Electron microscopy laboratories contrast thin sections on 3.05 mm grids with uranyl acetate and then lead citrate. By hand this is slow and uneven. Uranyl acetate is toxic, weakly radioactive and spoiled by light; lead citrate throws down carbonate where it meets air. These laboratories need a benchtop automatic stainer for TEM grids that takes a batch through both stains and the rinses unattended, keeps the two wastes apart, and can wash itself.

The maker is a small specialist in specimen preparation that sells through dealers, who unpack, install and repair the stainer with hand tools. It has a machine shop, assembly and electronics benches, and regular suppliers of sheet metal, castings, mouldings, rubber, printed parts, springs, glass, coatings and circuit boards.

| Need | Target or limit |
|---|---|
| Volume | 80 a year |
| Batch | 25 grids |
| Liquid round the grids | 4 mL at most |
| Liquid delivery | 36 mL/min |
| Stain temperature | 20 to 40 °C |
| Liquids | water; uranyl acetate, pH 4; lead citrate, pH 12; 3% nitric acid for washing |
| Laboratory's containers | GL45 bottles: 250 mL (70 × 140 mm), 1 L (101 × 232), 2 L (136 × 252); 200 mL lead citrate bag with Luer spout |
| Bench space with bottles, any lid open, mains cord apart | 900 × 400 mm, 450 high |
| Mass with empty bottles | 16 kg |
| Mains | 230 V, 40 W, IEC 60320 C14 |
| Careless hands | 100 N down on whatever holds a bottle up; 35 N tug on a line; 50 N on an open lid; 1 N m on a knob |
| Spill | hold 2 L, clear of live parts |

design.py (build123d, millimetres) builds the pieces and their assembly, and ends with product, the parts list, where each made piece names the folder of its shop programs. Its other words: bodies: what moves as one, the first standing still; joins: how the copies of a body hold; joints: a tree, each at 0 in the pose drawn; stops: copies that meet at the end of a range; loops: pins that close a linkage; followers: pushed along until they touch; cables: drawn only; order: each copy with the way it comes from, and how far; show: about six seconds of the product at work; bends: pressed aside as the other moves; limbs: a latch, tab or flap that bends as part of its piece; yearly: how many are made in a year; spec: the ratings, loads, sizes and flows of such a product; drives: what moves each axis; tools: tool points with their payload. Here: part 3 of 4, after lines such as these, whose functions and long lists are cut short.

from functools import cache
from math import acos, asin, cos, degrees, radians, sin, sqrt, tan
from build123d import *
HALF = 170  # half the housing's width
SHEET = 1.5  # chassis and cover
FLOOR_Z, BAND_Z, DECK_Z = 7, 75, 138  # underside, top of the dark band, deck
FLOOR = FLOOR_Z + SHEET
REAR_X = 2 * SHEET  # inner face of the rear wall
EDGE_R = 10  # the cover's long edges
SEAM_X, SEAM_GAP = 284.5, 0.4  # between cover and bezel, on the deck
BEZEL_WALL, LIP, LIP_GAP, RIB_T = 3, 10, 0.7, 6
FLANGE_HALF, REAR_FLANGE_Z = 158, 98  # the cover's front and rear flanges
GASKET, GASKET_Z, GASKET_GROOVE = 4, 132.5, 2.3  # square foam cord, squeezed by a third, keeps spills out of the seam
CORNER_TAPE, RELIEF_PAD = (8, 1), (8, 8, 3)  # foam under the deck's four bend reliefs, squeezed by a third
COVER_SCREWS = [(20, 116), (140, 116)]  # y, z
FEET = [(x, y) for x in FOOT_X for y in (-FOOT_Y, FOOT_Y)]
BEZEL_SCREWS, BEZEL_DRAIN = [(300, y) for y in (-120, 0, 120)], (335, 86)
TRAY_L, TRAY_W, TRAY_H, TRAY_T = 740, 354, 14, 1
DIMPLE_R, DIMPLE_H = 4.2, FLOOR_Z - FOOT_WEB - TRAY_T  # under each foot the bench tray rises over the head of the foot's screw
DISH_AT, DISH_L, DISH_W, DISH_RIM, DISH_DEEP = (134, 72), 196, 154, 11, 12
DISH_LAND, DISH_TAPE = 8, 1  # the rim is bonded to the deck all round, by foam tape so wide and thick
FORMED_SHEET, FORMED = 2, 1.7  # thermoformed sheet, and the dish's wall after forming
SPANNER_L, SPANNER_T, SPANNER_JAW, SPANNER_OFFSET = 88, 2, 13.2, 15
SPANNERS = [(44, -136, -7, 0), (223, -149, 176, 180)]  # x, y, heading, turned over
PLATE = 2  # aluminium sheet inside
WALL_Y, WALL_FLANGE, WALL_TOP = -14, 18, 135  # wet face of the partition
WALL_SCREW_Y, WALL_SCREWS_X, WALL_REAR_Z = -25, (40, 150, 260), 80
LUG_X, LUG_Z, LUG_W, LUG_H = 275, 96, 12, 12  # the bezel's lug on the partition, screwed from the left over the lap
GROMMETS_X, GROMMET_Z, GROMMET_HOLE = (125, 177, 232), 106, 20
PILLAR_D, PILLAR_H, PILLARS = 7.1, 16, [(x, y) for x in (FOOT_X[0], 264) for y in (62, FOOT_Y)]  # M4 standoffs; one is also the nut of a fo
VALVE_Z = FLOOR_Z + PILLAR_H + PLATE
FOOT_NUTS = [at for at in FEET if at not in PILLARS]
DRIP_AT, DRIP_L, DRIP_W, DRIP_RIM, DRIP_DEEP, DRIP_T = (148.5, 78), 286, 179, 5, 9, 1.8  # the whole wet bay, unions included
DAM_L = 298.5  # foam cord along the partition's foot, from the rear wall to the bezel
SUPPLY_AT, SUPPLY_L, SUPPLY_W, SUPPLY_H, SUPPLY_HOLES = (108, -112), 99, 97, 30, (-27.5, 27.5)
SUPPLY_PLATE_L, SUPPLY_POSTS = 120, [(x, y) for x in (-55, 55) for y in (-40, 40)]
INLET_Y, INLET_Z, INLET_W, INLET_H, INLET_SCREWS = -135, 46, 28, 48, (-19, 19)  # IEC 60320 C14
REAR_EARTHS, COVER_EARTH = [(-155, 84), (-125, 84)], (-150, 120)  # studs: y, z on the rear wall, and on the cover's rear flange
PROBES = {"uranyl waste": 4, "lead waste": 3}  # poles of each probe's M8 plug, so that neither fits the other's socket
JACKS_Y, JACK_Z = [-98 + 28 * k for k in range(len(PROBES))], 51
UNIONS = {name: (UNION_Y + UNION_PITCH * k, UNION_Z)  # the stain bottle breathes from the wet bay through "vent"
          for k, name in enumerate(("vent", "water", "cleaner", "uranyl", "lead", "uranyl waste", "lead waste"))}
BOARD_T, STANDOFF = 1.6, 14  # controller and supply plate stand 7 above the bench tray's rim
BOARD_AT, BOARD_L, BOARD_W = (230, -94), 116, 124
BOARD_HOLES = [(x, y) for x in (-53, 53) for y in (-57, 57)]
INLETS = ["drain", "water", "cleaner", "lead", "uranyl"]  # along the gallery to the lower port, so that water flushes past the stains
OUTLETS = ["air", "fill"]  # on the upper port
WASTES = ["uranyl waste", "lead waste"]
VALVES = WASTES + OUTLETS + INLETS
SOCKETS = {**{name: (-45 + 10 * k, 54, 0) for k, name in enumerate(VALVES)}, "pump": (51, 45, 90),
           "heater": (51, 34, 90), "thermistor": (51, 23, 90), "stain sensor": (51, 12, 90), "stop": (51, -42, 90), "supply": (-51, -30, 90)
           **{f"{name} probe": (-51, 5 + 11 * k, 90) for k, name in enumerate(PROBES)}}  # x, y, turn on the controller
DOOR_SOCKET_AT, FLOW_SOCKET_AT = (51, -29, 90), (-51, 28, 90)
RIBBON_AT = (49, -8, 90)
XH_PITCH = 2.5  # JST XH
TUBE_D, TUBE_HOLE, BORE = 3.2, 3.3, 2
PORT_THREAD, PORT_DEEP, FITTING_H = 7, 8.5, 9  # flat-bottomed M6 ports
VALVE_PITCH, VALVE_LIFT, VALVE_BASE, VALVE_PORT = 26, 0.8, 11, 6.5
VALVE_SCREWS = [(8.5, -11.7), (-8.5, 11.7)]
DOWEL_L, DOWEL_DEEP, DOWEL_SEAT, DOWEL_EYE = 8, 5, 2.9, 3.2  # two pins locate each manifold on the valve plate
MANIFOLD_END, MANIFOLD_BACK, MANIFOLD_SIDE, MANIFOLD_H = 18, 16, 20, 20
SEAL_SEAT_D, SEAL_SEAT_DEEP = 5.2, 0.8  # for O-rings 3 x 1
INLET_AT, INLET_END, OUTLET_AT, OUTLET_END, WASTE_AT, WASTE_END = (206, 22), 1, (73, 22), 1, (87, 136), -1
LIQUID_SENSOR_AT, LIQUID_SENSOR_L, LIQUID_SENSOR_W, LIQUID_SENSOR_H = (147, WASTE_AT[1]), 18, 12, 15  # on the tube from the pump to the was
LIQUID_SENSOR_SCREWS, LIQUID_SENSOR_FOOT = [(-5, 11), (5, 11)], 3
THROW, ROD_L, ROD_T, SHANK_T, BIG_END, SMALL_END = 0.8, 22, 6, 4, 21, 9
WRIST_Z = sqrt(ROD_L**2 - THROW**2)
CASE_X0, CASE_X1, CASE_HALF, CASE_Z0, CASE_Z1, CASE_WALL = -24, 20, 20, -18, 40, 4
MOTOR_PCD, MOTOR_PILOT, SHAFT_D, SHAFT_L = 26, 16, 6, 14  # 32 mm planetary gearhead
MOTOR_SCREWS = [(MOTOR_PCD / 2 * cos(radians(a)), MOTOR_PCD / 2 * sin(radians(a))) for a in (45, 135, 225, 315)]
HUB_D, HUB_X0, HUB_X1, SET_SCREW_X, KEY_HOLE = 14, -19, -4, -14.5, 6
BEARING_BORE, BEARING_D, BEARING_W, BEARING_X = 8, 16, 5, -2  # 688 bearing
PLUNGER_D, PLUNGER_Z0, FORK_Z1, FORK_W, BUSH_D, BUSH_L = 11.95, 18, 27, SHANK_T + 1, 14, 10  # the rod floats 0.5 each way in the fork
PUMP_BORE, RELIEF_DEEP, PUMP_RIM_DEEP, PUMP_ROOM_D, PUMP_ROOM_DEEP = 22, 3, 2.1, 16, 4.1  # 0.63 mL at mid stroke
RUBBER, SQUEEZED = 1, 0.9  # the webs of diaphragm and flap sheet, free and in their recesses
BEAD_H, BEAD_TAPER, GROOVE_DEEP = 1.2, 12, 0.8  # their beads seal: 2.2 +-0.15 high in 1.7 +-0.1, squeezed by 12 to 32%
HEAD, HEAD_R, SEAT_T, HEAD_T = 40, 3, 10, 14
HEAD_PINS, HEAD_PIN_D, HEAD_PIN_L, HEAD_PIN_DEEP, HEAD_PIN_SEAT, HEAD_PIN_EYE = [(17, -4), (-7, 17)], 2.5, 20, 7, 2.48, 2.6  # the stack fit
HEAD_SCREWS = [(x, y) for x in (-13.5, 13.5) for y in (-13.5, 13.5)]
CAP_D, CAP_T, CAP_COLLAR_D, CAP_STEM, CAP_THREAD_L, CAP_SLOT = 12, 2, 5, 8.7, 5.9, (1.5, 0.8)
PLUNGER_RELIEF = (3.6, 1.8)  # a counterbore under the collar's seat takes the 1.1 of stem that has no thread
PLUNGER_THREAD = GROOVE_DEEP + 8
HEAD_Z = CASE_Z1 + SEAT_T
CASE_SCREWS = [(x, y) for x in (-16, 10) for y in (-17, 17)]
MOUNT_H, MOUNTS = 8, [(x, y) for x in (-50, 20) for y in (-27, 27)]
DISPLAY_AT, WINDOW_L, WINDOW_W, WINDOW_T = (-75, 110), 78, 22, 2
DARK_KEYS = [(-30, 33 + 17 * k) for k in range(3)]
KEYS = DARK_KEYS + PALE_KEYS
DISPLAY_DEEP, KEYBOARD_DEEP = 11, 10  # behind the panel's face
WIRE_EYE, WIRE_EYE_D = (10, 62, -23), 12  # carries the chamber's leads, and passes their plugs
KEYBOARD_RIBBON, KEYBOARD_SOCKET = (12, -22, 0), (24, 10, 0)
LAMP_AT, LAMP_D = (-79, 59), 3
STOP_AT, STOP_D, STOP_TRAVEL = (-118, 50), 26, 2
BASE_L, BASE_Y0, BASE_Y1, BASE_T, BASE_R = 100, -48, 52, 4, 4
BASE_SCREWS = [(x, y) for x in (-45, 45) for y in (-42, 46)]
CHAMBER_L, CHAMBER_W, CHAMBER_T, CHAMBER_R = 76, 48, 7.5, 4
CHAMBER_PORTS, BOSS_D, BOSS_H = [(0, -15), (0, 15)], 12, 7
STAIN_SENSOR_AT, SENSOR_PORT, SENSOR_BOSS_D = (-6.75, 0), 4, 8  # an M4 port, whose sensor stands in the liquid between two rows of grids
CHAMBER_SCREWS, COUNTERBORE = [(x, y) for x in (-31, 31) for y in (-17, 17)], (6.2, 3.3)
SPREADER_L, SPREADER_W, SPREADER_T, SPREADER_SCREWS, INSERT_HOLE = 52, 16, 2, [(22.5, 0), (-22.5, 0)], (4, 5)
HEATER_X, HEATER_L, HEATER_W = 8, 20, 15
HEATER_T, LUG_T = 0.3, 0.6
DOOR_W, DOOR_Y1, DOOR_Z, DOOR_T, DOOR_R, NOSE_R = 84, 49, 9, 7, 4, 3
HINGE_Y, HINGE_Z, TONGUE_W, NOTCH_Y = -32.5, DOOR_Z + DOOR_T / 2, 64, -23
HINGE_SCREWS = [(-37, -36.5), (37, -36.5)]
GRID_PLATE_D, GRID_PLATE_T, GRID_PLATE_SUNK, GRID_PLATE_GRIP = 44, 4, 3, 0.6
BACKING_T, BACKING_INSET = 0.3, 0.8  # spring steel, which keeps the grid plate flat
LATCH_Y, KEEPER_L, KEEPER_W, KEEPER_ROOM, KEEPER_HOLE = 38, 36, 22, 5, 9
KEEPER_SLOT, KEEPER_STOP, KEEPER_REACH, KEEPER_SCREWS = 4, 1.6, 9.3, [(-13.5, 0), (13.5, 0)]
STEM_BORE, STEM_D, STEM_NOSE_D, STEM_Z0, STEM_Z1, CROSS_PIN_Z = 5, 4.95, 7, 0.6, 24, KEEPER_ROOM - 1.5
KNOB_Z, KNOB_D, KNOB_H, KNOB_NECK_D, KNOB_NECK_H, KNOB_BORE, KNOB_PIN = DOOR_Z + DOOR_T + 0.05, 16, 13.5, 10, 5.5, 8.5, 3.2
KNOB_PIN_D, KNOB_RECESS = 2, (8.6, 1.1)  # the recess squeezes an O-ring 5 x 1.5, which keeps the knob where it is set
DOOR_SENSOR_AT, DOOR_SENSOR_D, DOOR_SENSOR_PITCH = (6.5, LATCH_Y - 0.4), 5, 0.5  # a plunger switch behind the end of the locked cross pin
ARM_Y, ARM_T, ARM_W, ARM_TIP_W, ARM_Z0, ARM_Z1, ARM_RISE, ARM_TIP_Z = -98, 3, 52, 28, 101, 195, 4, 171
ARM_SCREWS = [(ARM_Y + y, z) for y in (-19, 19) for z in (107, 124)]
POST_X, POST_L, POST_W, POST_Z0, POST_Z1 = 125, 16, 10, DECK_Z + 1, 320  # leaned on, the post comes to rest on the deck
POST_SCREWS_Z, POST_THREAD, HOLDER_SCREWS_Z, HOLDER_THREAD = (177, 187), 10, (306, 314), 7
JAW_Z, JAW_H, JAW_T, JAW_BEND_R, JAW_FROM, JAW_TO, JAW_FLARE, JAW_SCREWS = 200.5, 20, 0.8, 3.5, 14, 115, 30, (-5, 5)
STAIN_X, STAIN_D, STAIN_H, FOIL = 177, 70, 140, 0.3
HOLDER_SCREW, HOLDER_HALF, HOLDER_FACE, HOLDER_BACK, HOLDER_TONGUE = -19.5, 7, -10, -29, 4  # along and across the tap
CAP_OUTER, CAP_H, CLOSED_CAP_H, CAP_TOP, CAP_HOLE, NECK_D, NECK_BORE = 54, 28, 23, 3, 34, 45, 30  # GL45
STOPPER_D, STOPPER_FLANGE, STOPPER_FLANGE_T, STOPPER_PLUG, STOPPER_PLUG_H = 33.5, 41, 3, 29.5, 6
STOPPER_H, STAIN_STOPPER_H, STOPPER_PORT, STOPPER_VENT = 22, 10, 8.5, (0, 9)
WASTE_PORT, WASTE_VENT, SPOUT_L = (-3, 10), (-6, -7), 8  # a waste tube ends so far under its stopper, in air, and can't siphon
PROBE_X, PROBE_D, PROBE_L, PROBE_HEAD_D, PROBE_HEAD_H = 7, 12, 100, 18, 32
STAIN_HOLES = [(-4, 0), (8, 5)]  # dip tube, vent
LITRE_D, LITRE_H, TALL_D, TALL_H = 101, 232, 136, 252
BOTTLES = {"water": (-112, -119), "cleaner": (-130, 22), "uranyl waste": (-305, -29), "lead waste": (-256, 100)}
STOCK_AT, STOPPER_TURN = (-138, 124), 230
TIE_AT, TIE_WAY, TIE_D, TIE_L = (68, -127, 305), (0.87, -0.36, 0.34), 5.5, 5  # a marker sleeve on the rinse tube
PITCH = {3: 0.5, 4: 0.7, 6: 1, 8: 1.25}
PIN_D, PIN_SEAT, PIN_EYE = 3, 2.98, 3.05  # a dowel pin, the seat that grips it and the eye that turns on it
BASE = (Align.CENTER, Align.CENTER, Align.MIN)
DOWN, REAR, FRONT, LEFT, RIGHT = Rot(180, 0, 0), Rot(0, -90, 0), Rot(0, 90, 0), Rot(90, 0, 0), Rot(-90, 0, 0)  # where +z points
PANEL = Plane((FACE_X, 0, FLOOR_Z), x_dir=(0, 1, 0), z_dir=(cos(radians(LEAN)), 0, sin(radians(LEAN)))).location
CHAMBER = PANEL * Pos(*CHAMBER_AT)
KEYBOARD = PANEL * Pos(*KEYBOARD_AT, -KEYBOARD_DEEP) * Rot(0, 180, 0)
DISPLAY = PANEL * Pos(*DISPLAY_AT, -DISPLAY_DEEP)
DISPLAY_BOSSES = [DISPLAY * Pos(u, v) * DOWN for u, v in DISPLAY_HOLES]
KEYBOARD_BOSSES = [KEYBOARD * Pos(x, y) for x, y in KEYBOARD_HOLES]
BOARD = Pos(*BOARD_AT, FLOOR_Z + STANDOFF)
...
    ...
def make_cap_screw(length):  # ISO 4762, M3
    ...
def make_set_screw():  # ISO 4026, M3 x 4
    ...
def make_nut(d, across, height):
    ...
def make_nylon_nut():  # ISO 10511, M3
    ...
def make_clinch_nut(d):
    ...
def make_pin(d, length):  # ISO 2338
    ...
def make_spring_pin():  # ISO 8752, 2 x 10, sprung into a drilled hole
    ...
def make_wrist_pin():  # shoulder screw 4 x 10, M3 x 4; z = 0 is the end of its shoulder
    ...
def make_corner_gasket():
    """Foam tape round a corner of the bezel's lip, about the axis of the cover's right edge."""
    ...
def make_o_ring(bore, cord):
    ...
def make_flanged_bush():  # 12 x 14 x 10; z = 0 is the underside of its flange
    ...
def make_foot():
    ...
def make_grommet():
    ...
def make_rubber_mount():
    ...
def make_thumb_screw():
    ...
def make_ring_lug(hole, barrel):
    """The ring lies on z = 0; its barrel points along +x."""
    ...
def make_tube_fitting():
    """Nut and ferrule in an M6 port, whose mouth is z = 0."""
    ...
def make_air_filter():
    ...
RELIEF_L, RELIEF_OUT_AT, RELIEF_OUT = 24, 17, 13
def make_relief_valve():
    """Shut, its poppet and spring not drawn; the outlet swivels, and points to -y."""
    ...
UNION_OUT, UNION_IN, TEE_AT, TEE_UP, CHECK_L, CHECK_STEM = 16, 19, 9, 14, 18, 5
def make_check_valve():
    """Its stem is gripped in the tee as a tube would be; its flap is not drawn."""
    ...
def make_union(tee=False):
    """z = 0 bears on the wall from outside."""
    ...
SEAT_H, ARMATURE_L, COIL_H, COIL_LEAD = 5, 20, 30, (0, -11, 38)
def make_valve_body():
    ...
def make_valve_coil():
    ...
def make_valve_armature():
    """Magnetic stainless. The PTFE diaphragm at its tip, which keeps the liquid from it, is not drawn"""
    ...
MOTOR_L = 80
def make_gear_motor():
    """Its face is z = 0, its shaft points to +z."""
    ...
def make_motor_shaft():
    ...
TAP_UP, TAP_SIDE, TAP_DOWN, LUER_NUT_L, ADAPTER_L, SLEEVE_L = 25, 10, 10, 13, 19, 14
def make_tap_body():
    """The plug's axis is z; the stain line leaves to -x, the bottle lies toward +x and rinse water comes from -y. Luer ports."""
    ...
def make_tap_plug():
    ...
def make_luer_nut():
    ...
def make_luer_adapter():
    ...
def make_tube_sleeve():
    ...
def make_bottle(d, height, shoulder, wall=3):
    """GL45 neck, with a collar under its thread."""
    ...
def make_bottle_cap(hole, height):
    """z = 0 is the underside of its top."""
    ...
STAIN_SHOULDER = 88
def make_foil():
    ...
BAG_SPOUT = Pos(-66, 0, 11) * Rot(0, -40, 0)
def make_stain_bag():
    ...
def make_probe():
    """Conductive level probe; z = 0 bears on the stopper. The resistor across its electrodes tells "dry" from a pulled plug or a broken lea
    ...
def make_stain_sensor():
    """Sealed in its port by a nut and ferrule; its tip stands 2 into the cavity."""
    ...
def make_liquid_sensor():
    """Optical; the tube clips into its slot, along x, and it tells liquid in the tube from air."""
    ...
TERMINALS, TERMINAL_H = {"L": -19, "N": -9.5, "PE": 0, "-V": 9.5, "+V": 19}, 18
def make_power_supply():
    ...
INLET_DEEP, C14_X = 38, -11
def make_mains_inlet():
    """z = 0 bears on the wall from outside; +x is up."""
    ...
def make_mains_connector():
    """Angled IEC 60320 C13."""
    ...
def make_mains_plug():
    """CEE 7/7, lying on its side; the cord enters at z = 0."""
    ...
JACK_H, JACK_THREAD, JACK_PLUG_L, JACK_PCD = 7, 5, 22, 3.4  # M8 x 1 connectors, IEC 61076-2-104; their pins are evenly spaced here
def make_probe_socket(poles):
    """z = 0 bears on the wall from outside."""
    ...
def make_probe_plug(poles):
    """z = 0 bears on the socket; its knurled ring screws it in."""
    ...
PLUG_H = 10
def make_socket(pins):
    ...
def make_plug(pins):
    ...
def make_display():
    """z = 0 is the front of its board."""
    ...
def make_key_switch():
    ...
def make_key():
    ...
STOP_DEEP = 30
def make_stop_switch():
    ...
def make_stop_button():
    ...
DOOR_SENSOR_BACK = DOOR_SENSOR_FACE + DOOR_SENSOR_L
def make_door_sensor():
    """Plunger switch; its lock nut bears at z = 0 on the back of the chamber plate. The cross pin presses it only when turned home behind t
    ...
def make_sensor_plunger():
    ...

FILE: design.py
def make_lamp():
    """On its spacer; z = 0 is the key board's front."""
    r, top = LAMP_D / 2, KEYBOARD_DEEP + 1
    return round_part([(0, 0), (2.2, 0), (2.2, top - 5), (r, top - 5), (r, top), (0, top)], (0, 0, 0, 0, r - 0.1))


def make_block(length, width, height):
    with BuildPart() as block:
        Box(length, width, height, align=BASE)
    return block.part


# ================================================================ places
def spot(place, x=0, y=0, z=0):
    return (place * Pos(x, y, z)).position


def way(place, x=0, y=0, z=1):
    return spot(place, x, y, z) - place.position


def on_floor(points, z):
    return [Pos(x, y, z) for x, y in points]


def on_rear(points, x):
    """On the rear wall, +z pointing out."""
    return [Pos(x, y, z) * REAR for y, z in points]


X, Y, Z, U, V, W = Vector(1, 0, 0), Vector(0, 1, 0), Vector(0, 0, 1), way(PANEL, 1, 0, 0), way(PANEL, 0, 1, 0), way(PANEL)
AXIAL = PUMP * FRONT  # z along the crank's axis
ROD = PUMP * Plane((0, THROW, 0), x_dir=(0, 1, 0), z_dir=(1, 0, 0)).location * Rot(0, 0, degrees(asin(THROW / ROD_L)))
MOTOR = AXIAL * Pos(0, 0, CASE_X0)
PUMP_HEAD = PUMP * Pos(0, 0, HEAD_Z)
LATCH = CHAMBER * Pos(0, LATCH_Y)
GRID_PLATE = CHAMBER * Pos(0, 0, DOOR_Z + GRID_PLATE_SUNK - GRID_PLATE_T) * DOWN
HEATER = CHAMBER * Pos(HEATER_X, 0, -SPREADER_T) * DOWN
SPREADER_SEATS = [CHAMBER * Pos(x, y, -SPREADER_T) * DOWN for x, y in SPREADER_SCREWS]
THERMISTOR = SPREADER_SEATS[0] * Rot(0, 0, -90)
DOOR_SENSOR = CHAMBER * Pos(*DOOR_SENSOR_AT, -BASE_T) * DOWN
STOP = PANEL * Pos(*STOP_AT)
KEY_PLACES = [PANEL * Pos(u, v, -KEYBOARD_DEEP) for u, v in KEYS]
MAINS = Pos(SHEET, INLET_Y, INLET_Z) * REAR
CONNECTOR = MAINS * Pos(C14_X, 0, 2.5)
MAINS_PLUG = Pos(-290, -222, 18.5) * REAR
SUPPLY = Pos(*SUPPLY_AT, FLOOR_Z + STANDOFF + PLATE)
STANDOFFS = [Pos(*at) * p for at, holes in ((BOARD_AT, BOARD_HOLES), (SUPPLY_AT, SUPPLY_POSTS)) for p in on_floor(holes, FLOOR_Z)]
STUDS = [*[Pos(SHEET, y, z) * FRONT for y, z in REAR_EARTHS], Pos(0, *COVER_EARTH) * FRONT]
LUG_TURNS = [(0,), (90, 210), (90,)]  # the inlet's lead alone; the supply's and the cover's; the cover's other end
LUGS = [stud * Pos(0, 0, SHEET + k * LUG_T) * Rot(0, 0, turn) for stud, turns in zip(STUDS, LUG_TURNS) for k, turn in enumerate(turns)]
ON_LUGS = [stud * Pos(0, 0, SHEET + len(turns) * LUG_T) for stud, turns in zip(STUDS, LUG_TURNS)]
JACKS = dict(zip(PROBES, on_rear([(y, JACK_Z) for y in JACKS_Y], SHEET)))
UNION = dict(zip(UNIONS, on_rear(UNIONS.values(), SHEET)))
SOCKET = {name: BOARD * Pos(x, y, BOARD_T) * Rot(0, 0, turn) for name, (x, y, turn) in SOCKETS.items()}
DOOR_SOCKET, FLOW_SOCKET = (BOARD * Pos(x, y, BOARD_T) * Rot(0, 0, turn) for x, y, turn in (DOOR_SOCKET_AT, FLOW_SOCKET_AT))
RIBBONS = [board * Pos(x, y, BOARD_T) * Rot(0, 0, turn) for board, (x, y, turn) in ((BOARD, RIBBON_AT), (KEYBOARD, KEYBOARD_RIBBON))]
DISPLAY_SOCKET = KEYBOARD * Pos(*KEYBOARD_SOCKET[:2], BOARD_T)
SIDE_PORT = {name: place * Pos(0, MANIFOLD_SIDE, -MANIFOLD_H / 2) * RIGHT for name, place in STATION.items()}
INLETS_OUT, WASTES_IN = INLET_MANIFOLD * end_port(len(INLETS), INLET_END), WASTE_MANIFOLD * end_port(len(WASTES), WASTE_END)
OUTLETS_IN = OUTLET_MANIFOLD * end_port(len(OUTLETS), OUTLET_END)
CHAMBER_LOW, CHAMBER_HIGH, STAIN_SENSOR = (CHAMBER * Pos(x, y, -BOSS_H) * DOWN for x, y in (*CHAMBER_PORTS, STAIN_SENSOR_AT))
PUMP_PORT = {name: PUMP_HEAD * place for name, (place, _, _) in HEAD_PORTS.items()}
CHECK_VALVE = UNION["water"] * Pos(0, 0, UNION_OUT)
LIPS = {name: Pos(x, y, TRAY_T + (TALL_H if name == "lead waste" else LITRE_H)) * Rot(0, 0, STOPPER_TURN) for name, (x, y) in BOTTLES.items()}
BOTTLE_PORT = {name: lip * Pos(*(WASTE_PORT if name in WASTES else (STOPPER_PORT, 0)), STOPPER_H) for name, lip in LIPS.items()}

PROBE_PORT = {name: LIPS[name] * Pos(PROBE_X, 0, STOPPER_H) for name in WASTES}
STAIN = Pos(STAIN_X, ARM_Y, DECK_Z)
STAIN_LIP = STAIN * Pos(0, 0, STAIN_H)
JAW = Pos(STAIN_X, ARM_Y, JAW_Z)
DISH = Pos(*DISH_AT, DECK_Z + DISH_TAPE + FORMED)
BAG = DISH * Pos(0, 0, -DISH_DEEP)
LUER_NUTS = [TAP * REAR * Pos(0, 0, TAP_UP), TAP * LEFT * Pos(0, 0, TAP_SIDE), BAG * BAG_SPOUT * Pos(0, 0, 6)]
SLEEVE = TAP * FRONT * Pos(0, 0, TAP_DOWN + ADAPTER_L)
FITTINGS = {**{name: SIDE_PORT[name] for name in VALVES if name != "air"}, "inlets": INLETS_OUT, "outlets": OUTLETS_IN, "wastes": WASTES_IN,
            **{f"pump {name}": place for name, place in PUMP_PORT.items() if name != "relief"}, "low": CHAMBER_LOW, "high": CHAMBER_HIGH,
            **{f"{name} bottle": place for name, place in BOTTLE_PORT.items()}}

if __name__ == "__main__":
    m3x6, m3x8, m3x20 = (make_button_screw(3, length) for length in (6, 8, 20))
    m4x6, m4x8, m4x10, m4x12 = (make_button_screw(4, length) for length in (6, 8, 10, 12))
    washer, thin_nut, fitting, foot = ring(3.2, 7, 0.5), make_nut(8, 13, 4), make_tube_fitting(), make_foot()
    standoff, small_insert, large_insert = ring(3, 4.2, STANDOFF), ring(3, 4, 4, -4), ring(4, 5, 6, -6)
    grommet, union, o_ring, mount, jaw, spanner = make_grommet(), make_union(), make_o_ring(3, 1), make_rubber_mount(), make_clamp_jaw(), make_spanner()
    valve_body, valve_coil, armature, key_switch, key = make_valve_body(), make_valve_coil(), make_valve_armature(), make_key_switch(), make_key()
    litre, stopper, open_cap, luer_nut = make_bottle(LITRE_D, LITRE_H, 148), make_bottle_stopper(), make_bottle_cap(CAP_HOLE, CAP_H), make_luer_nut()
    lug, waste_stopper, probe = make_ring_lug(4.3, 6), make_waste_stopper(), make_probe()
    stud, toothed_washer = round_part([(0, 0), (2, 0), (2, 9.5), (1.55, 10), (0, 10)]), ring(4.3, 8, 0.5)
    pillar, corner_gasket, relief_pad = ring(4, PILLAR_D, PILLAR_H), make_corner_gasket(), make_block(*RELIEF_PAD)
    wave_washer, display_insert, nylon_nut = ring(3.2, 7, 0.5), ring(2.5, 3.5, 4, -4), make_nylon_nut()
    assembly = Compound(children=[
        Location() * make_chassis(),  # Chassis-1
        Location() * make_bench_tray(),  # Bench tray-1
        Location() * make_cover(),  # Cover-1
        Location() * make_bezel(),  # Bezel-1
        Location() * make_partition(),  # Partition-1
        DISH * make_bag_dish(),  # Bag dish-1
        Pos(*DISH_AT, DECK_Z) * make_dish_tape(),  # Dish tape-1
        Pos(*DRIP_AT, FLOOR + DRIP_T + DRIP_DEEP) * make_drip_tray(),  # Drip tray-1
        *[p * foot for p in on_floor(FEET, FLOOR_Z)],  # Foot
        *[p * DOWN * m4x10 for p in on_floor(FEET, DIMPLE_H)],  # Foot screw
        *[p * make_clinch_nut(4) for p in on_floor(FOOT_NUTS, FLOOR)],  # Foot nut
        *[p * DOWN * make_clinch_nut(4) for p in on_floor([(x, WALL_SCREW_Y) for x in WALL_SCREWS_X], FLOOR_Z)],  # Floor nut
        *[p * m4x6 for p in on_floor([(x, WALL_SCREW_Y) for x in WALL_SCREWS_X], FLOOR + PLATE)],  # Floor screw
        *[p * pillar for p in on_floor(PILLARS, FLOOR_Z)],  # Pillar
        *[p * m4x8 for p in on_floor(PILLARS, VALVE_Z)],  # Pillar screw
        Pos(REAR_X + DAM_L / 2, WALL_Y + GASKET / 2, FLOOR) * make_block(DAM_L, GASKET, GASKET),  # Floor dam-1
        *[p * DOWN * make_clinch_nut(4) for p in on_rear(ARM_SCREWS + COVER_SCREWS, REAR_X)],  # Rear nut
        *[p * m4x6 for p in on_rear(COVER_SCREWS, 0)],  # Cover screw
        *[p * make_clinch_nut(4) for p in (Pos(REAR_X + PLATE, WALL_SCREW_Y, WALL_REAR_Z) * FRONT, Pos(LUG_X, WALL_Y, LUG_Z) * RIGHT)],  # Partition nut
        Pos(SHEET, WALL_SCREW_Y, WALL_REAR_Z) * REAR * m4x6,  # Partition screw-1
        Pos(LUG_X, WALL_Y - PLATE - LUG_W, LUG_Z) * LEFT * make_button_screw(4, 16),  # Lug screw-1
        *[p * DOWN * m4x6 for p in on_floor(BEZEL_SCREWS, FLOOR_Z)],  # Bezel screw
        *[p * DOWN * large_insert for p in on_floor(BEZEL_SCREWS, FLOOR)],  # Bezel insert
        Pos(SEAM_X - SEAM_GAP, 0, GASKET_Z) * FRONT * make_block(GASKET, 2 * FLANGE_HALF, GASKET),  # Seam gasket-1
        *[Pos(SEAM_X - CORNER_TAPE[0] / 2, 0, DECK_Z - EDGE_R) * Rot(0, 0, turn) * Pos(0, HALF - EDGE_R) * corner_gasket for turn in (0, 180)],  # Corner gasket
        *[Pos(SHEET + RELIEF_PAD[0] / 2, side * FLANGE_HALF, DECK_Z - SHEET) * DOWN * relief_pad for side in (1, -1)],  # Relief pad
        *[Pos(x, WALL_Y, GROMMET_Z) * LEFT * grommet for x in GROMMETS_X],  # Grommet
        *[Pos(x, y, DECK_Z + SPANNER_T * bool(over)) * Rot(0, 0, turn) * Rot(over, 0, 0) * spanner for x, y, turn, over in SPANNERS],  # Spanner
        MAINS * make_mains_inlet(),  # Mains inlet-1
        *[MAINS * Pos(0, y, -SHEET) * DOWN * make_clinch_nut(3) for y in INLET_SCREWS],  # Inlet nut
        *[MAINS * Pos(0, y, 2.5) * m3x6 for y in INLET_SCREWS],  # Inlet screw
        CONNECTOR * make_mains_connector(),  # Cord connector-1
        MAINS_PLUG * make_mains_plug(),  # Mains plug-1
        SUPPLY * make_power_supply(),  # Power supply-1
        SUPPLY * Pos(0, 0, -PLATE) * make_supply_plate(),  # Supply plate-1
        *[SUPPLY * Pos(x, 0, -PLATE) * DOWN * make_button_screw(3, 5) for x in SUPPLY_HOLES],  # Supply screw
        *[SUPPLY * p * m3x6 for p in on_floor(SUPPLY_POSTS, 0)],  # Supply plate screw
        *[p * stud for p in STUDS],  # Earth stud
        *[p * lug for p in LUGS],  # Earth lug
        *[p * toothed_washer for p in ON_LUGS],  # Toothed washer
        *[p * Pos(0, 0, 0.5) * make_nut(4, 7, 3.2) for p in ON_LUGS],  # Earth nut
        JACKS["lead waste"] * make_probe_socket(PROBES["lead waste"]),  # Probe socket-1
        JACKS["lead waste"] * Pos(0, 0, JACK_H) * make_probe_plug(PROBES["lead waste"]),  # Probe plug-1
        JACKS["uranyl waste"] * make_probe_socket(PROBES["uranyl waste"]),  # Uranyl probe socket-1
        JACKS["uranyl waste"] * Pos(0, 0, JACK_H) * make_probe_plug(PROBES["uranyl waste"]),  # Uranyl probe plug-1
        UNION["water"] * make_union(tee=True),  # Tee union-1
        CHECK_VALVE * make_check_valve(),  # Check valve-1
        Plane(TIE_AT, z_dir=TIE_WAY).location * ring(TUBE_D, TIE_D, TIE_L, -TIE_L / 2),  # Tube marker-1
        *[p * union for name, p in UNION.items() if name != "water"],  # Union
        *[p * Pos(0, 0, -SHEET) * DOWN * thin_nut for p in JACKS.values()],  # Socket nut
        *[p * Pos(0, 0, -SHEET) * DOWN * thin_nut for p in UNION.values()],  # Lock nut
        *[p * standoff for p in STANDOFFS],  # Standoff
        BOARD * make_controller_board(),  # Controller board-1
        *[BOARD * p * m3x6 for p in on_floor(BOARD_HOLES, BOARD_T)],  # Controller screw
        *[p * make_socket(2) for p in SOCKET.values()],  # Lead socket
        *[p * make_plug(2) for p in SOCKET.values()],  # Lead plug
        DOOR_SOCKET * make_socket(3),  # Door socket-1
        DOOR_SOCKET * make_plug(3),  # Door plug-1
        FLOW_SOCKET * make_socket(4),  # Flow socket-1
        FLOW_SOCKET * make_plug(4),  # Flow plug-1
        *[p * make_socket(10) for p in RIBBONS],  # Ribbon header
        *[p * make_plug(10) for p in RIBBONS],  # Ribbon plug
        KEYBOARD * make_key_board(),  # Key board-1
        DISPLAY_SOCKET * make_socket(4),  # Display socket-1
        DISPLAY_SOCKET * make_plug(4),  # Display plug-1
        *[p * key_switch for p in KEY_PLACES],  # Key switch
        *[p * key for p in KEY_PLACES[:len(DARK_KEYS)]],  # Dark key
        *[p * key for p in KEY_PLACES[len(DARK_KEYS):]],  # Pale key
        PANEL * Pos(*LAMP_AT, -KEYBOARD_DEEP) * make_lamp(),  # Power lamp-1
        DISPLAY * make_display(),  # Display-1
        PANEL * Pos(*DISPLAY_AT, -WINDOW_T) * make_display_window(),  # Display window-1
        *[p * display_insert for p in DISPLAY_BOSSES],  # Display insert
        *[p * Pos(0, 0, BOARD_T) * make_button_screw(2.5, 6) for p in DISPLAY_BOSSES],  # Display screw
        *[p * small_insert for p in KEYBOARD_BOSSES],  # Key board insert
        *[p * Pos(0, 0, BOARD_T) * m3x6 for p in KEYBOARD_BOSSES],  # Key board screw
        STOP * make_stop_switch(),  # Stop switch-1
        STOP * make_stop_button(),  # Stop button-1
        STOP * Pos(0, 0, -BEZEL_WALL) * DOWN * make_nut(22, 25, 3),  # Stop nut-1
        Location() * make_valve_plate(),  # Valve plate-1
        *[Pos(p.X, p.Y, VALVE_Z - PLATE) * DOWN * make_clinch_nut(3) for p in PLATE_NUTS],  # Plate nut
        INLET_MANIFOLD * make_inlet_manifold(),  # Inlet manifold-1
        OUTLET_MANIFOLD * make_outlet_manifold(),  # Outlet manifold-1
        WASTE_MANIFOLD * make_waste_manifold(),  # Waste manifold-1
        *[p * Pos(0, 0, DOWEL_DEEP - DOWEL_L) * make_pin(PIN_D, DOWEL_L) for p in DOWELS],  # Manifold pin
        *[p * Pos(0, y, -SEAL_SEAT_DEEP / 2) * o_ring for p in STATION.values() for y in (0, VALVE_PORT)],  # Valve O-ring
        *[p * valve_body for p in STATION.values()],  # Valve body
        *[p * valve_coil for p in STATION.values()],  # Valve coil
        *[p * armature for p in STATION.values()],  # Valve armature
        *[p * Pos(x, y, VALVE_BASE) * wave_washer for p in STATION.values() for x, y in VALVE_SCREWS],  # Valve wave washer
        *[p * Pos(x, y, VALVE_BASE + 0.5) * make_cap_screw(35) for p in STATION.values() for x, y in VALVE_SCREWS],  # Valve screw
        *[p * fitting for p in FITTINGS.values()],  # Tube fitting
        SIDE_PORT["air"] * make_air_filter(),  # Air filter-1
        LIQUID_SENSOR * make_liquid_sensor(),  # Liquid sensor-1
        *[LIQUID_SENSOR * p * m3x8 for p in on_floor(LIQUID_SENSOR_SCREWS, LIQUID_SENSOR_FOOT)],  # Liquid sensor screw
        *[PUMP * p * mount for p in on_floor(MOUNTS, CASE_Z0 - PLATE - MOUNT_H)],  # Rubber mount
        *[PUMP * p * m3x6 for p in on_floor(MOUNTS, CASE_Z0)],  # Mount screw
        PUMP * Pos(0, 0, CASE_Z0 - PLATE) * make_pump_bracket(),  # Pump bracket-1
        *[PUMP * p * DOWN * m3x8 for p in on_floor(CASE_SCREWS, CASE_Z0 - PLATE)],  # Case screw
        PUMP * make_crankcase(),  # Crankcase-1
        MOTOR * make_gear_motor(),  # Gear motor-1
        MOTOR * make_motor_shaft(),  # Motor shaft-1
        *[MOTOR * p * make_cap_screw(8) for p in on_floor(MOTOR_SCREWS, CASE_WALL)],  # Motor screw
        AXIAL * make_eccentric(),  # Eccentric-1
        PUMP * Pos(SET_SCREW_X, 0.5 - SHAFT_D / 2 - 4, 0) * LEFT * make_set_screw(),  # Set screw-1
        ROD * Pos(0, 0, BEARING_X) * ring(BEARING_BORE, 10.6, BEARING_W),  # Bearing inner ring-1
        ROD * Pos(0, 0, BEARING_X) * ring(11, BEARING_D, BEARING_W),  # Bearing outer ring-1
        ROD * ring(3.2, 9, 0.8, BEARING_X + BEARING_W),  # Crank washer-1
        ROD * Pos(0, 0, BEARING_X + BEARING_W + 0.8) * m3x6,  # Crank screw-1
        ROD * make_connecting_rod(),  # Connecting rod-1
        PUMP * Pos(0, 0, CASE_Z1 - RELIEF_DEEP) * make_flanged_bush(),  # Plunger bush-1
        PUMP * make_plunger(),  # Plunger-1
        PUMP * Pos(-FORK_W / 2, 0, WRIST_Z) * FRONT * make_wrist_pin(),  # Wrist pin-1
        *[PUMP * p * make_pin(HEAD_PIN_D, HEAD_PIN_L) for p in on_floor(HEAD_PINS, CASE_Z1 - HEAD_PIN_DEEP)],  # Head pin
        PUMP * Pos(0, 0, CASE_Z1 - (RUBBER - SQUEEZED) / 2) * make_diaphragm(),  # Diaphragm-1
        PUMP * Pos(0, 0, CASE_Z1 + SQUEEZED) * make_diaphragm_cap(),  # Diaphragm cap-1
        PUMP * Pos(0, 0, CASE_Z1) * make_seat_plate(),  # Seat plate-1
        PUMP_HEAD * Pos(0, 0, -(RUBBER + SQUEEZED) / 2) * make_flap_sheet(),  # Flap sheet-1
        PUMP_HEAD * make_pump_head(),  # Pump head-1
        *[PUMP_HEAD * p * washer for p in on_floor(HEAD_SCREWS, HEAD_T)],  # Head washer
        *[PUMP_HEAD * p * wave_washer for p in on_floor(HEAD_SCREWS, HEAD_T + 0.5)],  # Head wave washer
        *[PUMP_HEAD * p * make_cap_screw(30) for p in on_floor(HEAD_SCREWS, HEAD_T + 1)],  # Head screw
        PUMP_PORT["relief"] * make_relief_valve(),  # Relief valve-1
        CHAMBER * make_chamber_plate(),  # Chamber plate-1
        *[CHAMBER * p * DOWN * make_button_screw(3, 6) for p in on_floor(BASE_SCREWS, -BASE_T - BEZEL_WALL)],  # Chamber plate screw
        CHAMBER * make_chamber(),  # Chamber-1
        *[CHAMBER * p * make_cap_screw(8) for p in on_floor(CHAMBER_SCREWS, CHAMBER_T - COUNTERBORE[1])],  # Chamber screw
        *[CHAMBER * p * DOWN * small_insert for p in on_floor(SPREADER_SCREWS, 0)],  # Chamber insert
        CHAMBER * make_heat_spreader(),  # Heat spreader-1
        HEATER * make_block(HEATER_L, HEATER_W, HEATER_T),  # Heater-1
        HEATER * Pos(0, 2.5, HEATER_T) * make_block(15, 7.3, 3.6),  # Thermal cut-out-1
        THERMISTOR * make_ring_lug(3.2, 7),  # Thermistor-1
        SPREADER_SEATS[1] * washer,  # Spreader washer-1
        *[p * Pos(0, 0, z) * m3x6 for p, z in zip(SPREADER_SEATS, (LUG_T, 0.5))],  # Spreader screw
        STAIN_SENSOR * make_stain_sensor(),  # Stain sensor-1
        DOOR_SENSOR * make_door_sensor(),  # Door sensor-1
        DOOR_SENSOR * make_sensor_plunger(),  # Door sensor plunger-1
        CHAMBER * Pos(0, HINGE_Y) * make_hinge_bracket(),  # Hinge bracket-1
        *[CHAMBER * p * DOWN * m3x8 for p in on_floor(HINGE_SCREWS + [(x, LATCH_Y) for x, _ in KEEPER_SCREWS], -BASE_T)],  # Door frame screw
        *[CHAMBER * Pos(s * DOOR_W / 2, HINGE_Y, HINGE_Z) * turn * make_pin(PIN_D, 20) for s, turn in ((-1, FRONT), (1, REAR))],  # Hinge pin
        LATCH * make_keeper(),  # Keeper-1
        CHAMBER * make_door(),  # Door-1
        GRID_PLATE * make_grid_plate(),  # Grid plate-1
        GRID_PLATE * Pos(0, 0, -GRID_PLATE_T - BACKING_T) * make_grid_backing(),  # Grid backing-1
        LATCH * make_latch_stem(),  # Latch stem-1
        LATCH * Pos(-8, 0, CROSS_PIN_Z) * FRONT * make_pin(PIN_D, 16),  # Cross pin-1
        LATCH * Pos(0, 0, (DOOR_Z + DOOR_T + KNOB_Z + KNOB_RECESS[1]) / 2) * make_o_ring(5, 1.5),  # Friction ring-1
        LATCH * Pos(0, 0, KNOB_Z) * make_latch_knob(),  # Latch knob-1
        LATCH * Pos(-5, 0, KNOB_Z + KNOB_PIN) * FRONT * make_spring_pin(),  # Knob pin-1
        Pos(0, ARM_Y) * make_arm(),  # Arm-1
        *[p * m4x10 for p in on_rear(ARM_SCREWS, -ARM_T)],  # Arm screw
        Pos(POST_X, ARM_Y) * make_post(),  # Post-1
        *[p * m4x12 for p in on_rear([(ARM_Y, z) for z in POST_SCREWS_Z], ARM_TIP_X - ARM_T)],  # Post screw
        *[p * jaw for p in (JAW, JAW * DOWN)],  # Clamp jaw
        *[Pos(POST_X, ARM_Y - POST_W / 2 - JAW_T, JAW_Z + z) * LEFT * m3x20 for z in JAW_SCREWS],  # Clamp screw
        *[Pos(POST_X, ARM_Y + POST_W / 2 + JAW_T, JAW_Z + z) * RIGHT * nylon_nut for z in JAW_SCREWS],  # Clamp nut
        Pos(POST_X, ARM_Y, POST_Z1) * make_tap_holder(),  # Tap holder-1
        *[Pos(POST_X, ARM_Y + POST_W / 2 + HOLDER_TONGUE, z) * RIGHT * make_button_screw(3, 10) for z in HOLDER_SCREWS_Z],  # Holder screw
        TAP * Pos(HOLDER_SCREW, 0, HOLDER_BACK) * DOWN * make_thumb_screw(),  # Thumb screw-1
        TAP * make_tap_body(),  # Tap body-1
        TAP * make_tap_plug(),  # Tap plug-1
        *[p * luer_nut for p in LUER_NUTS],  # Luer nut
        TAP * FRONT * Pos(0, 0, TAP_DOWN) * make_luer_adapter(),  # Luer adapter-1
        SLEEVE * make_tube_sleeve(),  # Tube sleeve-1
        STAIN * make_bottle(STAIN_D, STAIN_H, STAIN_SHOULDER),  # Stain bottle-1
        STAIN * make_foil(),  # Light foil-1
        STAIN_LIP * make_stain_stopper(),  # Stain stopper-1
        BAG * make_stain_bag(),  # Stain bag-1
        *[Pos(x, y, TRAY_T) * litre for x, y in [*[at for name, at in BOTTLES.items() if name != "lead waste"], STOCK_AT]],  # Litre bottle
        Pos(*BOTTLES["lead waste"], TRAY_T) * make_bottle(TALL_D, TALL_H, 150),  # Two-litre bottle-1
        *[p * stopper for name, p in LIPS.items() if name not in WASTES],  # Bottle stopper
        *[LIPS[name] * waste_stopper for name in WASTES],  # Waste stopper
        *[p * Pos(0, 0, STOPPER_FLANGE_T) * open_cap for p in [*LIPS.values(), STAIN_LIP]],  # Open cap
        Pos(*STOCK_AT, TRAY_T + LITRE_H) * make_bottle_cap(0, CLOSED_CAP_H),  # Closed cap-1
        *[p * probe for p in PROBE_PORT.values()],  # Waste probe
    ])


# ================================================================ tubes and wires
def out(place, z, x=0, y=0):
    """A lead's end on a piece, and the way in which it leaves."""
    return spot(place, x, y, z), way(place)


def lead(d, finish, start, *stops):
    """From one end to the other; a stop between is a point, or a point and its heading."""
    *between, (end, leaving) = stops
    marks = [start, *[s if len(tuple(s)) == 2 else (s, None) for s in between], (end, -Vector(leaving))]
    points = [Vector(p) for p, _ in marks]
    ways = [Vector(w) if w is not None else (points[k + 1] - points[k]).normalized() + (points[k] - points[k - 1]).normalized() for k, (_, w) in enumerate(marks)]
    return {"d": d, "finish": finish, "through": [["frame", [round(v, 2) for v in p], [round(v, 3) for v in w.normalized()]] for p, w in zip(points, ways)]}


def tube(*stops):
    return lead(TUBE_D, "#e9e6ea plastic", *stops)  # PTFE, 3.2 x 1.6


def wire(colour, *stops, d=2.4):
    return lead(d, colour + " plastic", *stops)


def cores(colours, across, *stops, d=1.3):
    """Wires that run side by side."""
    shifts = [Vector(across) * (d + 0.1) * (k - (len(colours) - 1) / 2) for k in range(len(colours))]
    return [wire(colour, *[(Vector(s[0]) + shift, s[1]) if len(tuple(s)) == 2 else Vector(s) + shift for s in stops], d=d) for colour, shift in zip(colours, shifts)]


def inside(name):
    return out(UNION[name] * DOWN, UNION_IN)


def outside(name):
    return out(UNION[name], UNION_OUT)


def fitted(place):
    return out(place, FITTING_H)


def plugged(name):
    return out(SOCKET[name], PLUG_H)


def dip_tube(name, deep):
    """Through its fitting and the stopper, and on down into the bottle."""
    top = BOTTLE_PORT[name]
    return (spot(top, z=FITTING_H), (0, 0, -1)), (spot(top, z=-STOPPER_H - STOPPER_PLUG_H - 10), (0, 0, -1)), (spot(top, -12, 10, -deep), (0, 0, 1))

def spout(name):
    """Through its fitting and the stopper, and no further: it ends in the bottle's neck, 64 above the level at which the probe stops the pump."""
    top = BOTTLE_PORT[name]
    return (spot(top, z=FITTING_H), (0, 0, -1)), out(top, -STOPPER_H - STOPPER_PLUG_H - SPOUT_L)


def grommet_way(k, x, z):
    return [((GROMMETS_X[k] + x, WALL_Y - PLATE / 2 + y, GROMMET_Z + z), (0, -1, 0)) for y in (3, -3)]


def coil_lead(name, before, grommet_at, *after):
    return cores(PAIR, X, out(STATION[name], COIL_LEAD[2], *COIL_LEAD[:2]), *before, *grommet_way(*grommet_at), *after, plugged(name))


def terminal(name):
    return out(SUPPLY, TERMINAL_H, TERMINALS[name], SUPPLY_W / 2 - 7)


def crimped(k):
    return out(LUGS[k] * Pos(0, 0, 1.8) * FRONT, 11.8)


def eye_way(v, w):
    return spot(PANEL * Pos(*WIRE_EYE), 0, v, w), -U


def mains_pin(x, y):
    return out(MAINS * Pos(x, y) * DOWN, INLET_DEEP)


PAIR, EARTH = ("red", "black"), "#a8c020"
TUBES = [
    tube(fitted(SIDE_PORT["water"]), (166, 73, 39), (110, 69, 57), (57, 40, 75), inside("water")),
    tube(fitted(SIDE_PORT["cleaner"]), (191, 75, 40), (120, 74, 64), (62, 60, 77), inside("cleaner")),
    tube(fitted(SIDE_PORT["lead"]), (218, 76, 43), (149, 84, 69), (74, 98, 80), inside("lead")),
    tube(fitted(SIDE_PORT["uranyl"]), (245, 76, 45), (189, 79, 72), (100, 78, 81), inside("uranyl")),
    tube(fitted(INLETS_OUT), (303, 31, 38), (316, 72, 52), fitted(CHAMBER_LOW)),
    tube(fitted(CHAMBER_HIGH), (287, 72, 84), (220, 54, 79), (152, 47, 61), (137, 37, 50), fitted(OUTLETS_IN)),
    tube(fitted(SIDE_PORT["fill"]), (95, 78, 44), (131, 98, 82), (166, 104, 104), fitted(PUMP_PORT["fill"])),
    tube(fitted(SIDE_PORT["drain"]), (160, 69, 47), (189, 59, 91), (211, 64, 106), fitted(PUMP_PORT["drain"])),
    tube(fitted(PUMP_PORT["out"]), (176, 126, 97), ((174, 136, 54), -Z), (spot(LIQUID_SENSOR, LIQUID_SENSOR_L / 2, 0, MANIFOLD_H / 2), -X), fitted(WASTES_IN)),
    tube(out(PUMP_PORT["relief"] * Pos(0, 0, RELIEF_OUT_AT) * LEFT, RELIEF_OUT), (263, 72, 111), (245, 66, 111), fitted(PUMP_PORT["return"])),
    tube(fitted(SIDE_PORT["uranyl waste"]), (65, 90, 44), (51, 96, 62), (36, 122, 77), inside("uranyl waste")),
    tube(fitted(SIDE_PORT["lead waste"]), (81, 81, 34), (54, 90, 37), (45, 115, 48), (41, 144, 70), inside("lead waste")),
    tube(out(UNION["water"] * Pos(0, 0, TEE_AT) * FRONT, TEE_UP), (-20, 54, 130), (-54, 68, 184), (-65, 50, 274), (-81, 10, 337), (-92, -40, 358), (-102, -80, 347), (-113, -114, 313), *dip_tube("water", 242)),
    tube(outside("cleaner"), (-42, 53, 98), (-49, 51, 140), (-45, 53, 186), (-22, 45, 286), (-30, 40, 343), (-68, 26, 369), (-118, 16, 336), *dip_tube("cleaner", 242)),
    tube(outside("lead waste"), (-50, 144, 94), (-62, 106, 136), (-66, 90, 182), (-85, 100, 268), (-137, 100, 350), (-200, 98, 383), (-242, 93, 355), *spout("lead waste")),
    tube(outside("uranyl waste"), (-50, 120, 92), (-64, 92, 128), (-71, 80, 170), (-90, 72, 255), (-123, 40, 330), (-174, 0, 369), (-232, -26, 368), (-282, -34, 325), *spout("uranyl waste")),
    tube(outside("uranyl"), (-36, 72, 102), (-39, 45, 180), (-51, 35, 265), (-39, 15, 331), (6, -20, 378), (61, -62, 393), (102, -93, 385), out(LUER_NUTS[0], LUER_NUT_L)),
    tube(out(CHECK_VALVE, CHECK_L), (-56, 27, 96), (-60, 15, 150), (-60, 0, 179), (-62, -45, 226), (-33, -80, 260), (22, -110, 287),
         *[(Vector(TIE_AT) + Vector(TIE_WAY) * (side * TIE_L), TIE_WAY) for side in (-1, 1)], (122, -146, 327), out(LUER_NUTS[1], LUER_NUT_L)),
    tube(outside("lead"), (-39, 100, 92), (-52, 84, 177), (-40, 85, 222), (-4, 80, 220), (30, 74, 187), out(LUER_NUTS[2], LUER_NUT_L)),
    tube(outside("vent"), (-32, 10, 94), (-33, 38, 178), (-21, 33, 250), (28, -15, 306), (88, -60, 328), (126, -75, 334), (154, -81, 330), (177, -88, 315),
         (spot(STAIN_LIP, *STAIN_HOLES[1], STAIN_STOPPER_H + 1), (0, 0, -1)), out(STAIN_LIP, -STOPPER_PLUG_H - 4, *STAIN_HOLES[1])),
    tube(out(SLEEVE, SLEEVE_L), (spot(STAIN_LIP, *STAIN_HOLES[0], STAIN_STOPPER_H), (0, 0, -1)), out(STAIN, 8, *STAIN_HOLES[0])),
]
WIRES = [
    lead(7, "black rubber", out(CONNECTOR * Pos(0, 0, 13) * LEFT, 24), (-23, -186, 38), (-55, -206, 35), (-100, -213, 17), (-160, -216, 6), (-225, -220, 9), out(MAINS_PLUG * DOWN, 0)),
    wire("brown", mains_pin(16, 7), (70, -112, 68), (85, -84, 72), terminal("L")),
    wire("blue", mains_pin(16, -7), (76, -122, 70), (95, -86, 76), terminal("N")),
    wire(EARTH, mains_pin(-8, 0), ((52, -147, 39), (0, -1, 0.1)), ((40, -159, 42), (-1, 0, 0.1)), ((20, -157, 50), (-1, 0.1, 0.7)), crimped(0)),
    wire(EARTH, crimped(1), (20, -97, 87), (70, -80, 90), (100, -71, 76), terminal("PE")),
    wire(EARTH, crimped(2), (18, -140, 104), (60, -146, 100), (116, -138, 100), (134, -116, 105), (108, -106, 112), (44, -120, 117), ((14, -126, 120), (-1, -0.2, 0)), crimped(3)),
    wire("black", terminal("-V"), (126, -82, 66), (148, -106, 68), (172, -124, 57), out(SOCKET["supply"], PLUG_H, -XH_PITCH / 2), d=1.8),
    wire("red", terminal("+V"), (134, -81, 63), (152, -102, 65), (173, -119, 55), out(SOCKET["supply"], PLUG_H, XH_PITCH / 2), d=1.8),
    *coil_lead("uranyl waste", [(80, 130, 108), (114, 40, 112)], (0, -3, 4), (156, -50, 84)),
    *coil_lead("lead waste", [(103, 130, 108), (124, 40, 114)], (0, 3, 4), (163, -46, 87)),
    *coil_lead("air", [(84, 13, 106)], (0, -3, -2), (160, -40, 78)),
    *coil_lead("fill", [(103, 8, 101)], (0, 3, -3), (177, -37, 78)),
    *coil_lead("drain", [], (1, -4, -1), (199, -47, 82)),
    *coil_lead("water", [], (1, 0, 3), (207, -44, 87)),
    *coil_lead("cleaner", [], (1, 4, -1), (212, -39, 84)),
    *coil_lead("lead", [], (2, -4, -1), (240, -43, 84)),
    *coil_lead("uranyl", [], (2, 4, -1), (250, -40, 84)),
    *cores(PAIR, (0.7, 0.7, 0), out(MOTOR * Pos(-10, 0) * DOWN, MOTOR_L + 1), (108, 105, 77), (130, 80, 108), (208, 35, 117), *grommet_way(2, 0, 4), (254, -52, 87), plugged("pump")),
    *cores(("brown", "black", "white", "blue"), X, out(LIQUID_SENSOR, LIQUID_SENSOR_H, 0, -4), (147, 131, 92), (152, 100, 116), (168, 40, 108), *grommet_way(1, 0, 6), (178, -52, 98),
           out(FLOW_SOCKET, PLUG_H), d=0.9),
    wire("white", out(HEATER, HEATER_T + 3.6, -4, 2.5), (325, 72, 66), eye_way(-1, -3), (303, -34, 60), (289, -52, 54), out(SOCKET["heater"], PLUG_H, -XH_PITCH / 2), d=1.3),
    wire("white", out(HEATER, HEATER_T, -6, -4.5), (326, 66, 78), eye_way(1, -3), (303, -30, 67), (289, -48, 58), out(SOCKET["heater"], PLUG_H, XH_PITCH / 2), d=1.3),
    wire("white", out(HEATER, HEATER_T + 3.6, 2, 2.5), (spot(HEATER, 5, -1, 8), way(HEATER, 3, -4, -0.5)), out(HEATER, HEATER_T, 8, -6), d=0.8),
    *cores(("yellow", "yellow"), (0.7, 0.7, 0), out(THERMISTOR * Pos(0, 0, 1.8) * FRONT, 11.7), (335, 104, 102), (324, 90, 101), (322, 55, 88),
           eye_way(3.6, -0.5), (310, -38, 64), (291, -61, 56), plugged("thermistor"), d=0.9),
    *cores(("orange", "orange"), V, fitted(STAIN_SENSOR), (324, 59, 70), eye_way(-3, 0), (312, -40, 56), (291, -72, 53), plugged("stain sensor"), d=0.9),
    *cores(("brown", "blue"), V, out(DOOR_SENSOR, DOOR_SENSOR_BACK), (310, 77, 102), (324, 44, 78), eye_way(0.5, 3), (318, -46, 68), (294, -106, 64), out(DOOR_SOCKET, PLUG_H), d=0.9),
    *cores(("red", "red"), Y, out(STOP * DOWN, STOP_DEEP), (298, -128, 53), plugged("stop")),
    *cores(["red"] + ["grey"] * 9, Y, out(RIBBONS[1], 12), (312, -80, 42), (290, -97, 54), out(RIBBONS[0], 12), d=1),
    *cores(("yellow", "white", *PAIR), Y, out(DISPLAY_SOCKET, PLUG_H), spot(PANEL, -82, 86, -44), out(DISPLAY * Pos(-6, 0) * DOWN, BOARD_T + 9)),
    *cores(("white", "black"), Y, out(JACKS["uranyl waste"] * DOWN, 13), (50, -97, 72), (100, -96, 86), (160, -88, 76), plugged("uranyl waste probe")),
    *cores(("white", "black"), Y, out(JACKS["lead waste"] * DOWN, 13), (50, -62, 62), (110, -56, 66), (160, -70, 62), plugged("lead waste probe")),
    lead(3.5, "black rubber", out(PROBE_PORT["uranyl waste"], PROBE_HEAD_H), (-290, -39, 305), (-243, -47, 295), (-209, -53, 250),
         (-192, -58, 110), (-150, -56, 45), (-70, -62, 48), out(JACKS["uranyl waste"], JACK_H + JACK_PLUG_L)),
    lead(3.5, "black rubber", out(PROBE_PORT["lead waste"], PROBE_HEAD_H), ((-249, 81, 325), (5, -6, 0)), ((-237, 67, 307), -Z), (-232, 58, 226), (-214, 32, 148),
         (-192, -10, 70), (-160, -40, 32), (-70, -48, 40), out(JACKS["lead waste"], JACK_H + JACK_PLUG_L)),
]


# ================================================================ the product
def made(material, finish, **more):
    return {"material": material, "finish": finish, **more}


def bought(name, material=None, finish=None, grams=None, *threads, **more):
    told = {"bought": name, "material": material, "finish": finish, "grams": grams, "threads": list(threads) or None, **more}
    return {key: value for key, value in told.items() if value is not None}


def thread(male, d, z0, z1, x=0, y=0, pitch=None):
    return {"male": male, "d": d, "pitch": pitch or PITCH[d], "from": [x, y, z0], "to": [x, y, z1]}


def each(name, first, last=None):
    """Copies 1 to first, or first to last."""
    return [f"{name}-{k}" for k in (range(1, first + 1) if last is None else range(first, last + 1))]


def put(copies, source=None, travel=25, **more):
    step = {"put": [copies] if isinstance(copies, str) else copies, **more}
    return step if source is None else {**step, "from": list(source), "travel": travel}


def group(name, *steps):
    return {"group": name, "steps": list(steps)}


def joined(copies, other, how):
    return [[a, b, how] for a, b in zip(copies, [other] * len(copies) if isinstance(other, str) else other)]


STAINLESS, ALUMINIUM, SHEET_ALUMINIUM = "stainless steel 304", "aluminium 6061-T6", "aluminium 5052-H32"
WHITE = "#ecebe6 paint"
MADE = {
    "Chassis": made("steel DC01", "#23232d paint"),
    "Bench tray": made(STAINLESS, "stainless steel"),
    "Cover": made("steel DC01", WHITE),
    "Bezel": made("PA12", WHITE),
    "Partition": made(SHEET_ALUMINIUM, "aluminium"),
    "Bag dish": made("PVC", "#b4b6ba plastic"),
    "Drip tray": made("PP", "white plastic"),
    "Spanner": made(STAINLESS, "stainless steel"),
    "Controller board": made("FR4", "green plastic"),
    "Key board": made("FR4", "green plastic"),
    "Display window": made("acrylic", "clear"),
    "Valve plate": made(SHEET_ALUMINIUM, "aluminium"),
    "Inlet manifold": made("PTFE", "white plastic"),
    "Outlet manifold": made("PTFE", "white plastic"),
    "Waste manifold": made("PTFE", "white plastic"),
    "Pump bracket": made(SHEET_ALUMINIUM, "aluminium"),
    "Crankcase": made(ALUMINIUM, "aluminium"),
    "Eccentric": made("stainless steel 303", "stainless steel"),
    "Connecting rod": made("acetal (POM)", "black plastic"),
    "Plunger": made("stainless steel 303", "stainless steel", threads=[thread(False, 3, CASE_Z1 - GROOVE_DEEP - PLUNGER_RELIEF[1], CASE_Z1 - PLUNGER_THREAD)]),
    "Diaphragm": made("rubber EPDM", "black rubber"),
    "Diaphragm cap": made("stainless steel 316", "stainless steel", threads=[thread(True, 3, CAP_THREAD_L - CAP_STEM, -CAP_STEM)]),
    "Seat plate": made("PP", "white plastic"),
    "Flap sheet": made("rubber EPDM", "black rubber"),
    "Pump head": made("PP", "white plastic"),
    "Chamber plate": made(ALUMINIUM, "aluminium"),
    "Chamber": made("PPSU", "#a98a45 plastic"),
    "Heat spreader": made(ALUMINIUM, "aluminium"),
    "Hinge bracket": made(ALUMINIUM, "aluminium"),
    "Keeper": made("stainless steel 303", "stainless steel"),
    "Door": made(ALUMINIUM, "aluminium"),
    "Grid plate": made("silicone", "white rubber"),
    "Latch stem": made("stainless steel 303", "stainless steel"),
    "Latch knob": made("acetal (POM)", "black plastic"),
    "Arm": made("structural steel S355", "#d3d3cc paint"),
    "Post": made(ALUMINIUM, "#6b6b78 paint"),
    "Clamp jaw": made("stainless spring steel 301", "stainless steel", flexible=True),
    "Tap holder": made(ALUMINIUM, "aluminium"),
    "Stain stopper": made("PTFE", "white plastic"),
    "Bottle stopper": made("PVC", "#55595e plastic"),
    "Waste stopper": made("PVC", "#55595e plastic"),
    "Supply plate": made(SHEET_ALUMINIUM, "aluminium"),
    "Dish tape": made("foam", "#b4b6ba plastic"),
    "Grid backing": made("stainless spring steel 301", "stainless steel"),
}
STANDARD = {
    "ISO7380 M2.5x6": ["Display screw"], "ISO7380 M3x5": ["Supply screw"],
    "ISO7380 M3x6": ["Inlet screw", "Controller screw", "Key board screw", "Mount screw", "Crank screw", "Spreader screw", "Chamber plate screw", "Supply plate screw"],
    "ISO7380 M3x8": ["Case screw", "Door frame screw", "Liquid sensor screw"], "ISO7380 M3x10": ["Holder screw"], "ISO7380 M3x20": ["Clamp screw"],
    "ISO7380 M4x6": ["Floor screw", "Cover screw", "Partition screw", "Bezel screw"], "ISO7380 M4x8": ["Pillar screw"],
    "ISO7380 M4x10": ["Arm screw", "Foot screw"], "ISO7380 M4x12": ["Post screw"], "ISO7380 M4x16": ["Lug screw"],
    "ISO4762 M3x8": ["Motor screw", "Chamber screw"], "ISO4026 M3x4": ["Set screw"],
    "CLINCH M3": ["Inlet nut", "Plate nut"], "CLINCH M4": ["Foot nut", "Floor nut", "Rear nut", "Partition nut"],
    "STANDOFF M3x14": ["Standoff"], "STANDOFF M4x16": ["Pillar"], "STUD M4x10": ["Earth stud"],
    "INSERT M2.5x4": ["Display insert"], "INSERT M3x4": ["Key board insert", "Chamber insert"], "INSERT M4x6": ["Bezel insert"],
    "ISO10511 M3": ["Clamp nut"], "ISO4032 M4": ["Earth nut"], "ISO4035 M8": ["Lock nut"], "ISO4035 M8x1": ["Socket nut"],
    "ISO7089 M3": ["Spreader washer"],
    "ORING 5x1.5": ["Friction ring"], "ORING 3x1": ["Valve O-ring"],
    "ISO2338 2.5x20": ["Head pin"], "ISO2338 3x8": ["Manifold pin"], "ISO2338 3x16": ["Cross pin"], "ISO2338 3x20": ["Hinge pin"],
    "BEARING 688": ["Bearing inner ring", "Bearing outer ring"],
}
GRADES = {**dict.fromkeys(("ISO7380", "ISO4762", "ISO4026", "ISO4032", "ISO4035", "ISO10511", "ISO7089", "ISO2338", "CLINCH", "STANDOFF"), (STAINLESS, "stainless steel")),
          "ORING": ("rubber EPDM", "black rubber")}
VALVE_UNIT = "2/2 media-separated solenoid valve 24 V 2.6 W, PTFE body and diaphragm, spring-closed, manifold mount"
MOTOR_UNIT = "planetary gear motor 24 V 7 W, 27:1, 100 rpm, 32 mm"
KEY_UNIT, STOP_UNIT = "key switch 6 x 6 with round cap", "latching stop switch 22 mm, normally closed, 24 V 3 A"
TAP_UNIT, CORD_UNIT = "three-way plug tap with Luer ports, quarter turn between stops", "mains cord set 250 V 10 A, angled C13"
DOOR_UNIT = "ball plunger switch M5 x 0.5 with lock nut, sealed, normally open, 24 V 20 mA, 1 N, trips at 0.3 of its 1.2 mm stroke"
VALVE_SCREW_UNIT, HEAD_SCREW_UNIT = "socket cap screw M3 x 35 with captive wave washer", "socket cap screw M3 x 30 with captive wave washer and plain washer"
PORT_SCREW, UNION_SCREW, JACK_BODY = thread(True, 6, 1, -6), thread(True, 8, 0, -9), thread(True, 8, 0, -9, pitch=1)
JACK_NUT, JACK_SCREW = thread(False, 8, JACK_H, JACK_H - JACK_THREAD - 1, pitch=1), thread(True, 8, 0, -JACK_THREAD, pitch=1)


def neck(height):
    return thread(True, NECK_D, height - 20, height - 2, pitch=4)


def cap_thread(height):
    return thread(False, NECK_D, 0, CAP_TOP - height, pitch=4)


FOAM_CORD = "self-adhesive closed-cell EPDM foam cord 4 x 4"
BOUGHT = {
    "Foot": bought("screw-on rubber foot 22 x 6 with a 15 mm recess", "rubber EPDM", "black rubber", 2),
    "Seam gasket": bought(FOAM_CORD, "foam", "black rubber", 1),
    "Floor dam": bought(FOAM_CORD, "foam", "black rubber", 1),
    "Corner gasket": bought("self-adhesive closed-cell EPDM foam tape 8 x 1", "foam", "black rubber", 0.03),
    "Relief pad": bought("self-adhesive closed-cell EPDM foam pad 8 x 8 x 3", "foam", "black rubber", 0.03),
    "Wrist pin": bought("shoulder screw 4 h8 x 10, M3", "stainless steel 303", "stainless steel", 2, thread(True, 3, 0, -4)),
    "Knob pin": bought("ISO 8752 spring pin 2 x 10", "stainless spring steel 301", "stainless steel", 0.15),
    "Grommet": bought("grommet for a 20 mm hole", "rubber EPDM", "black rubber", 1.5),
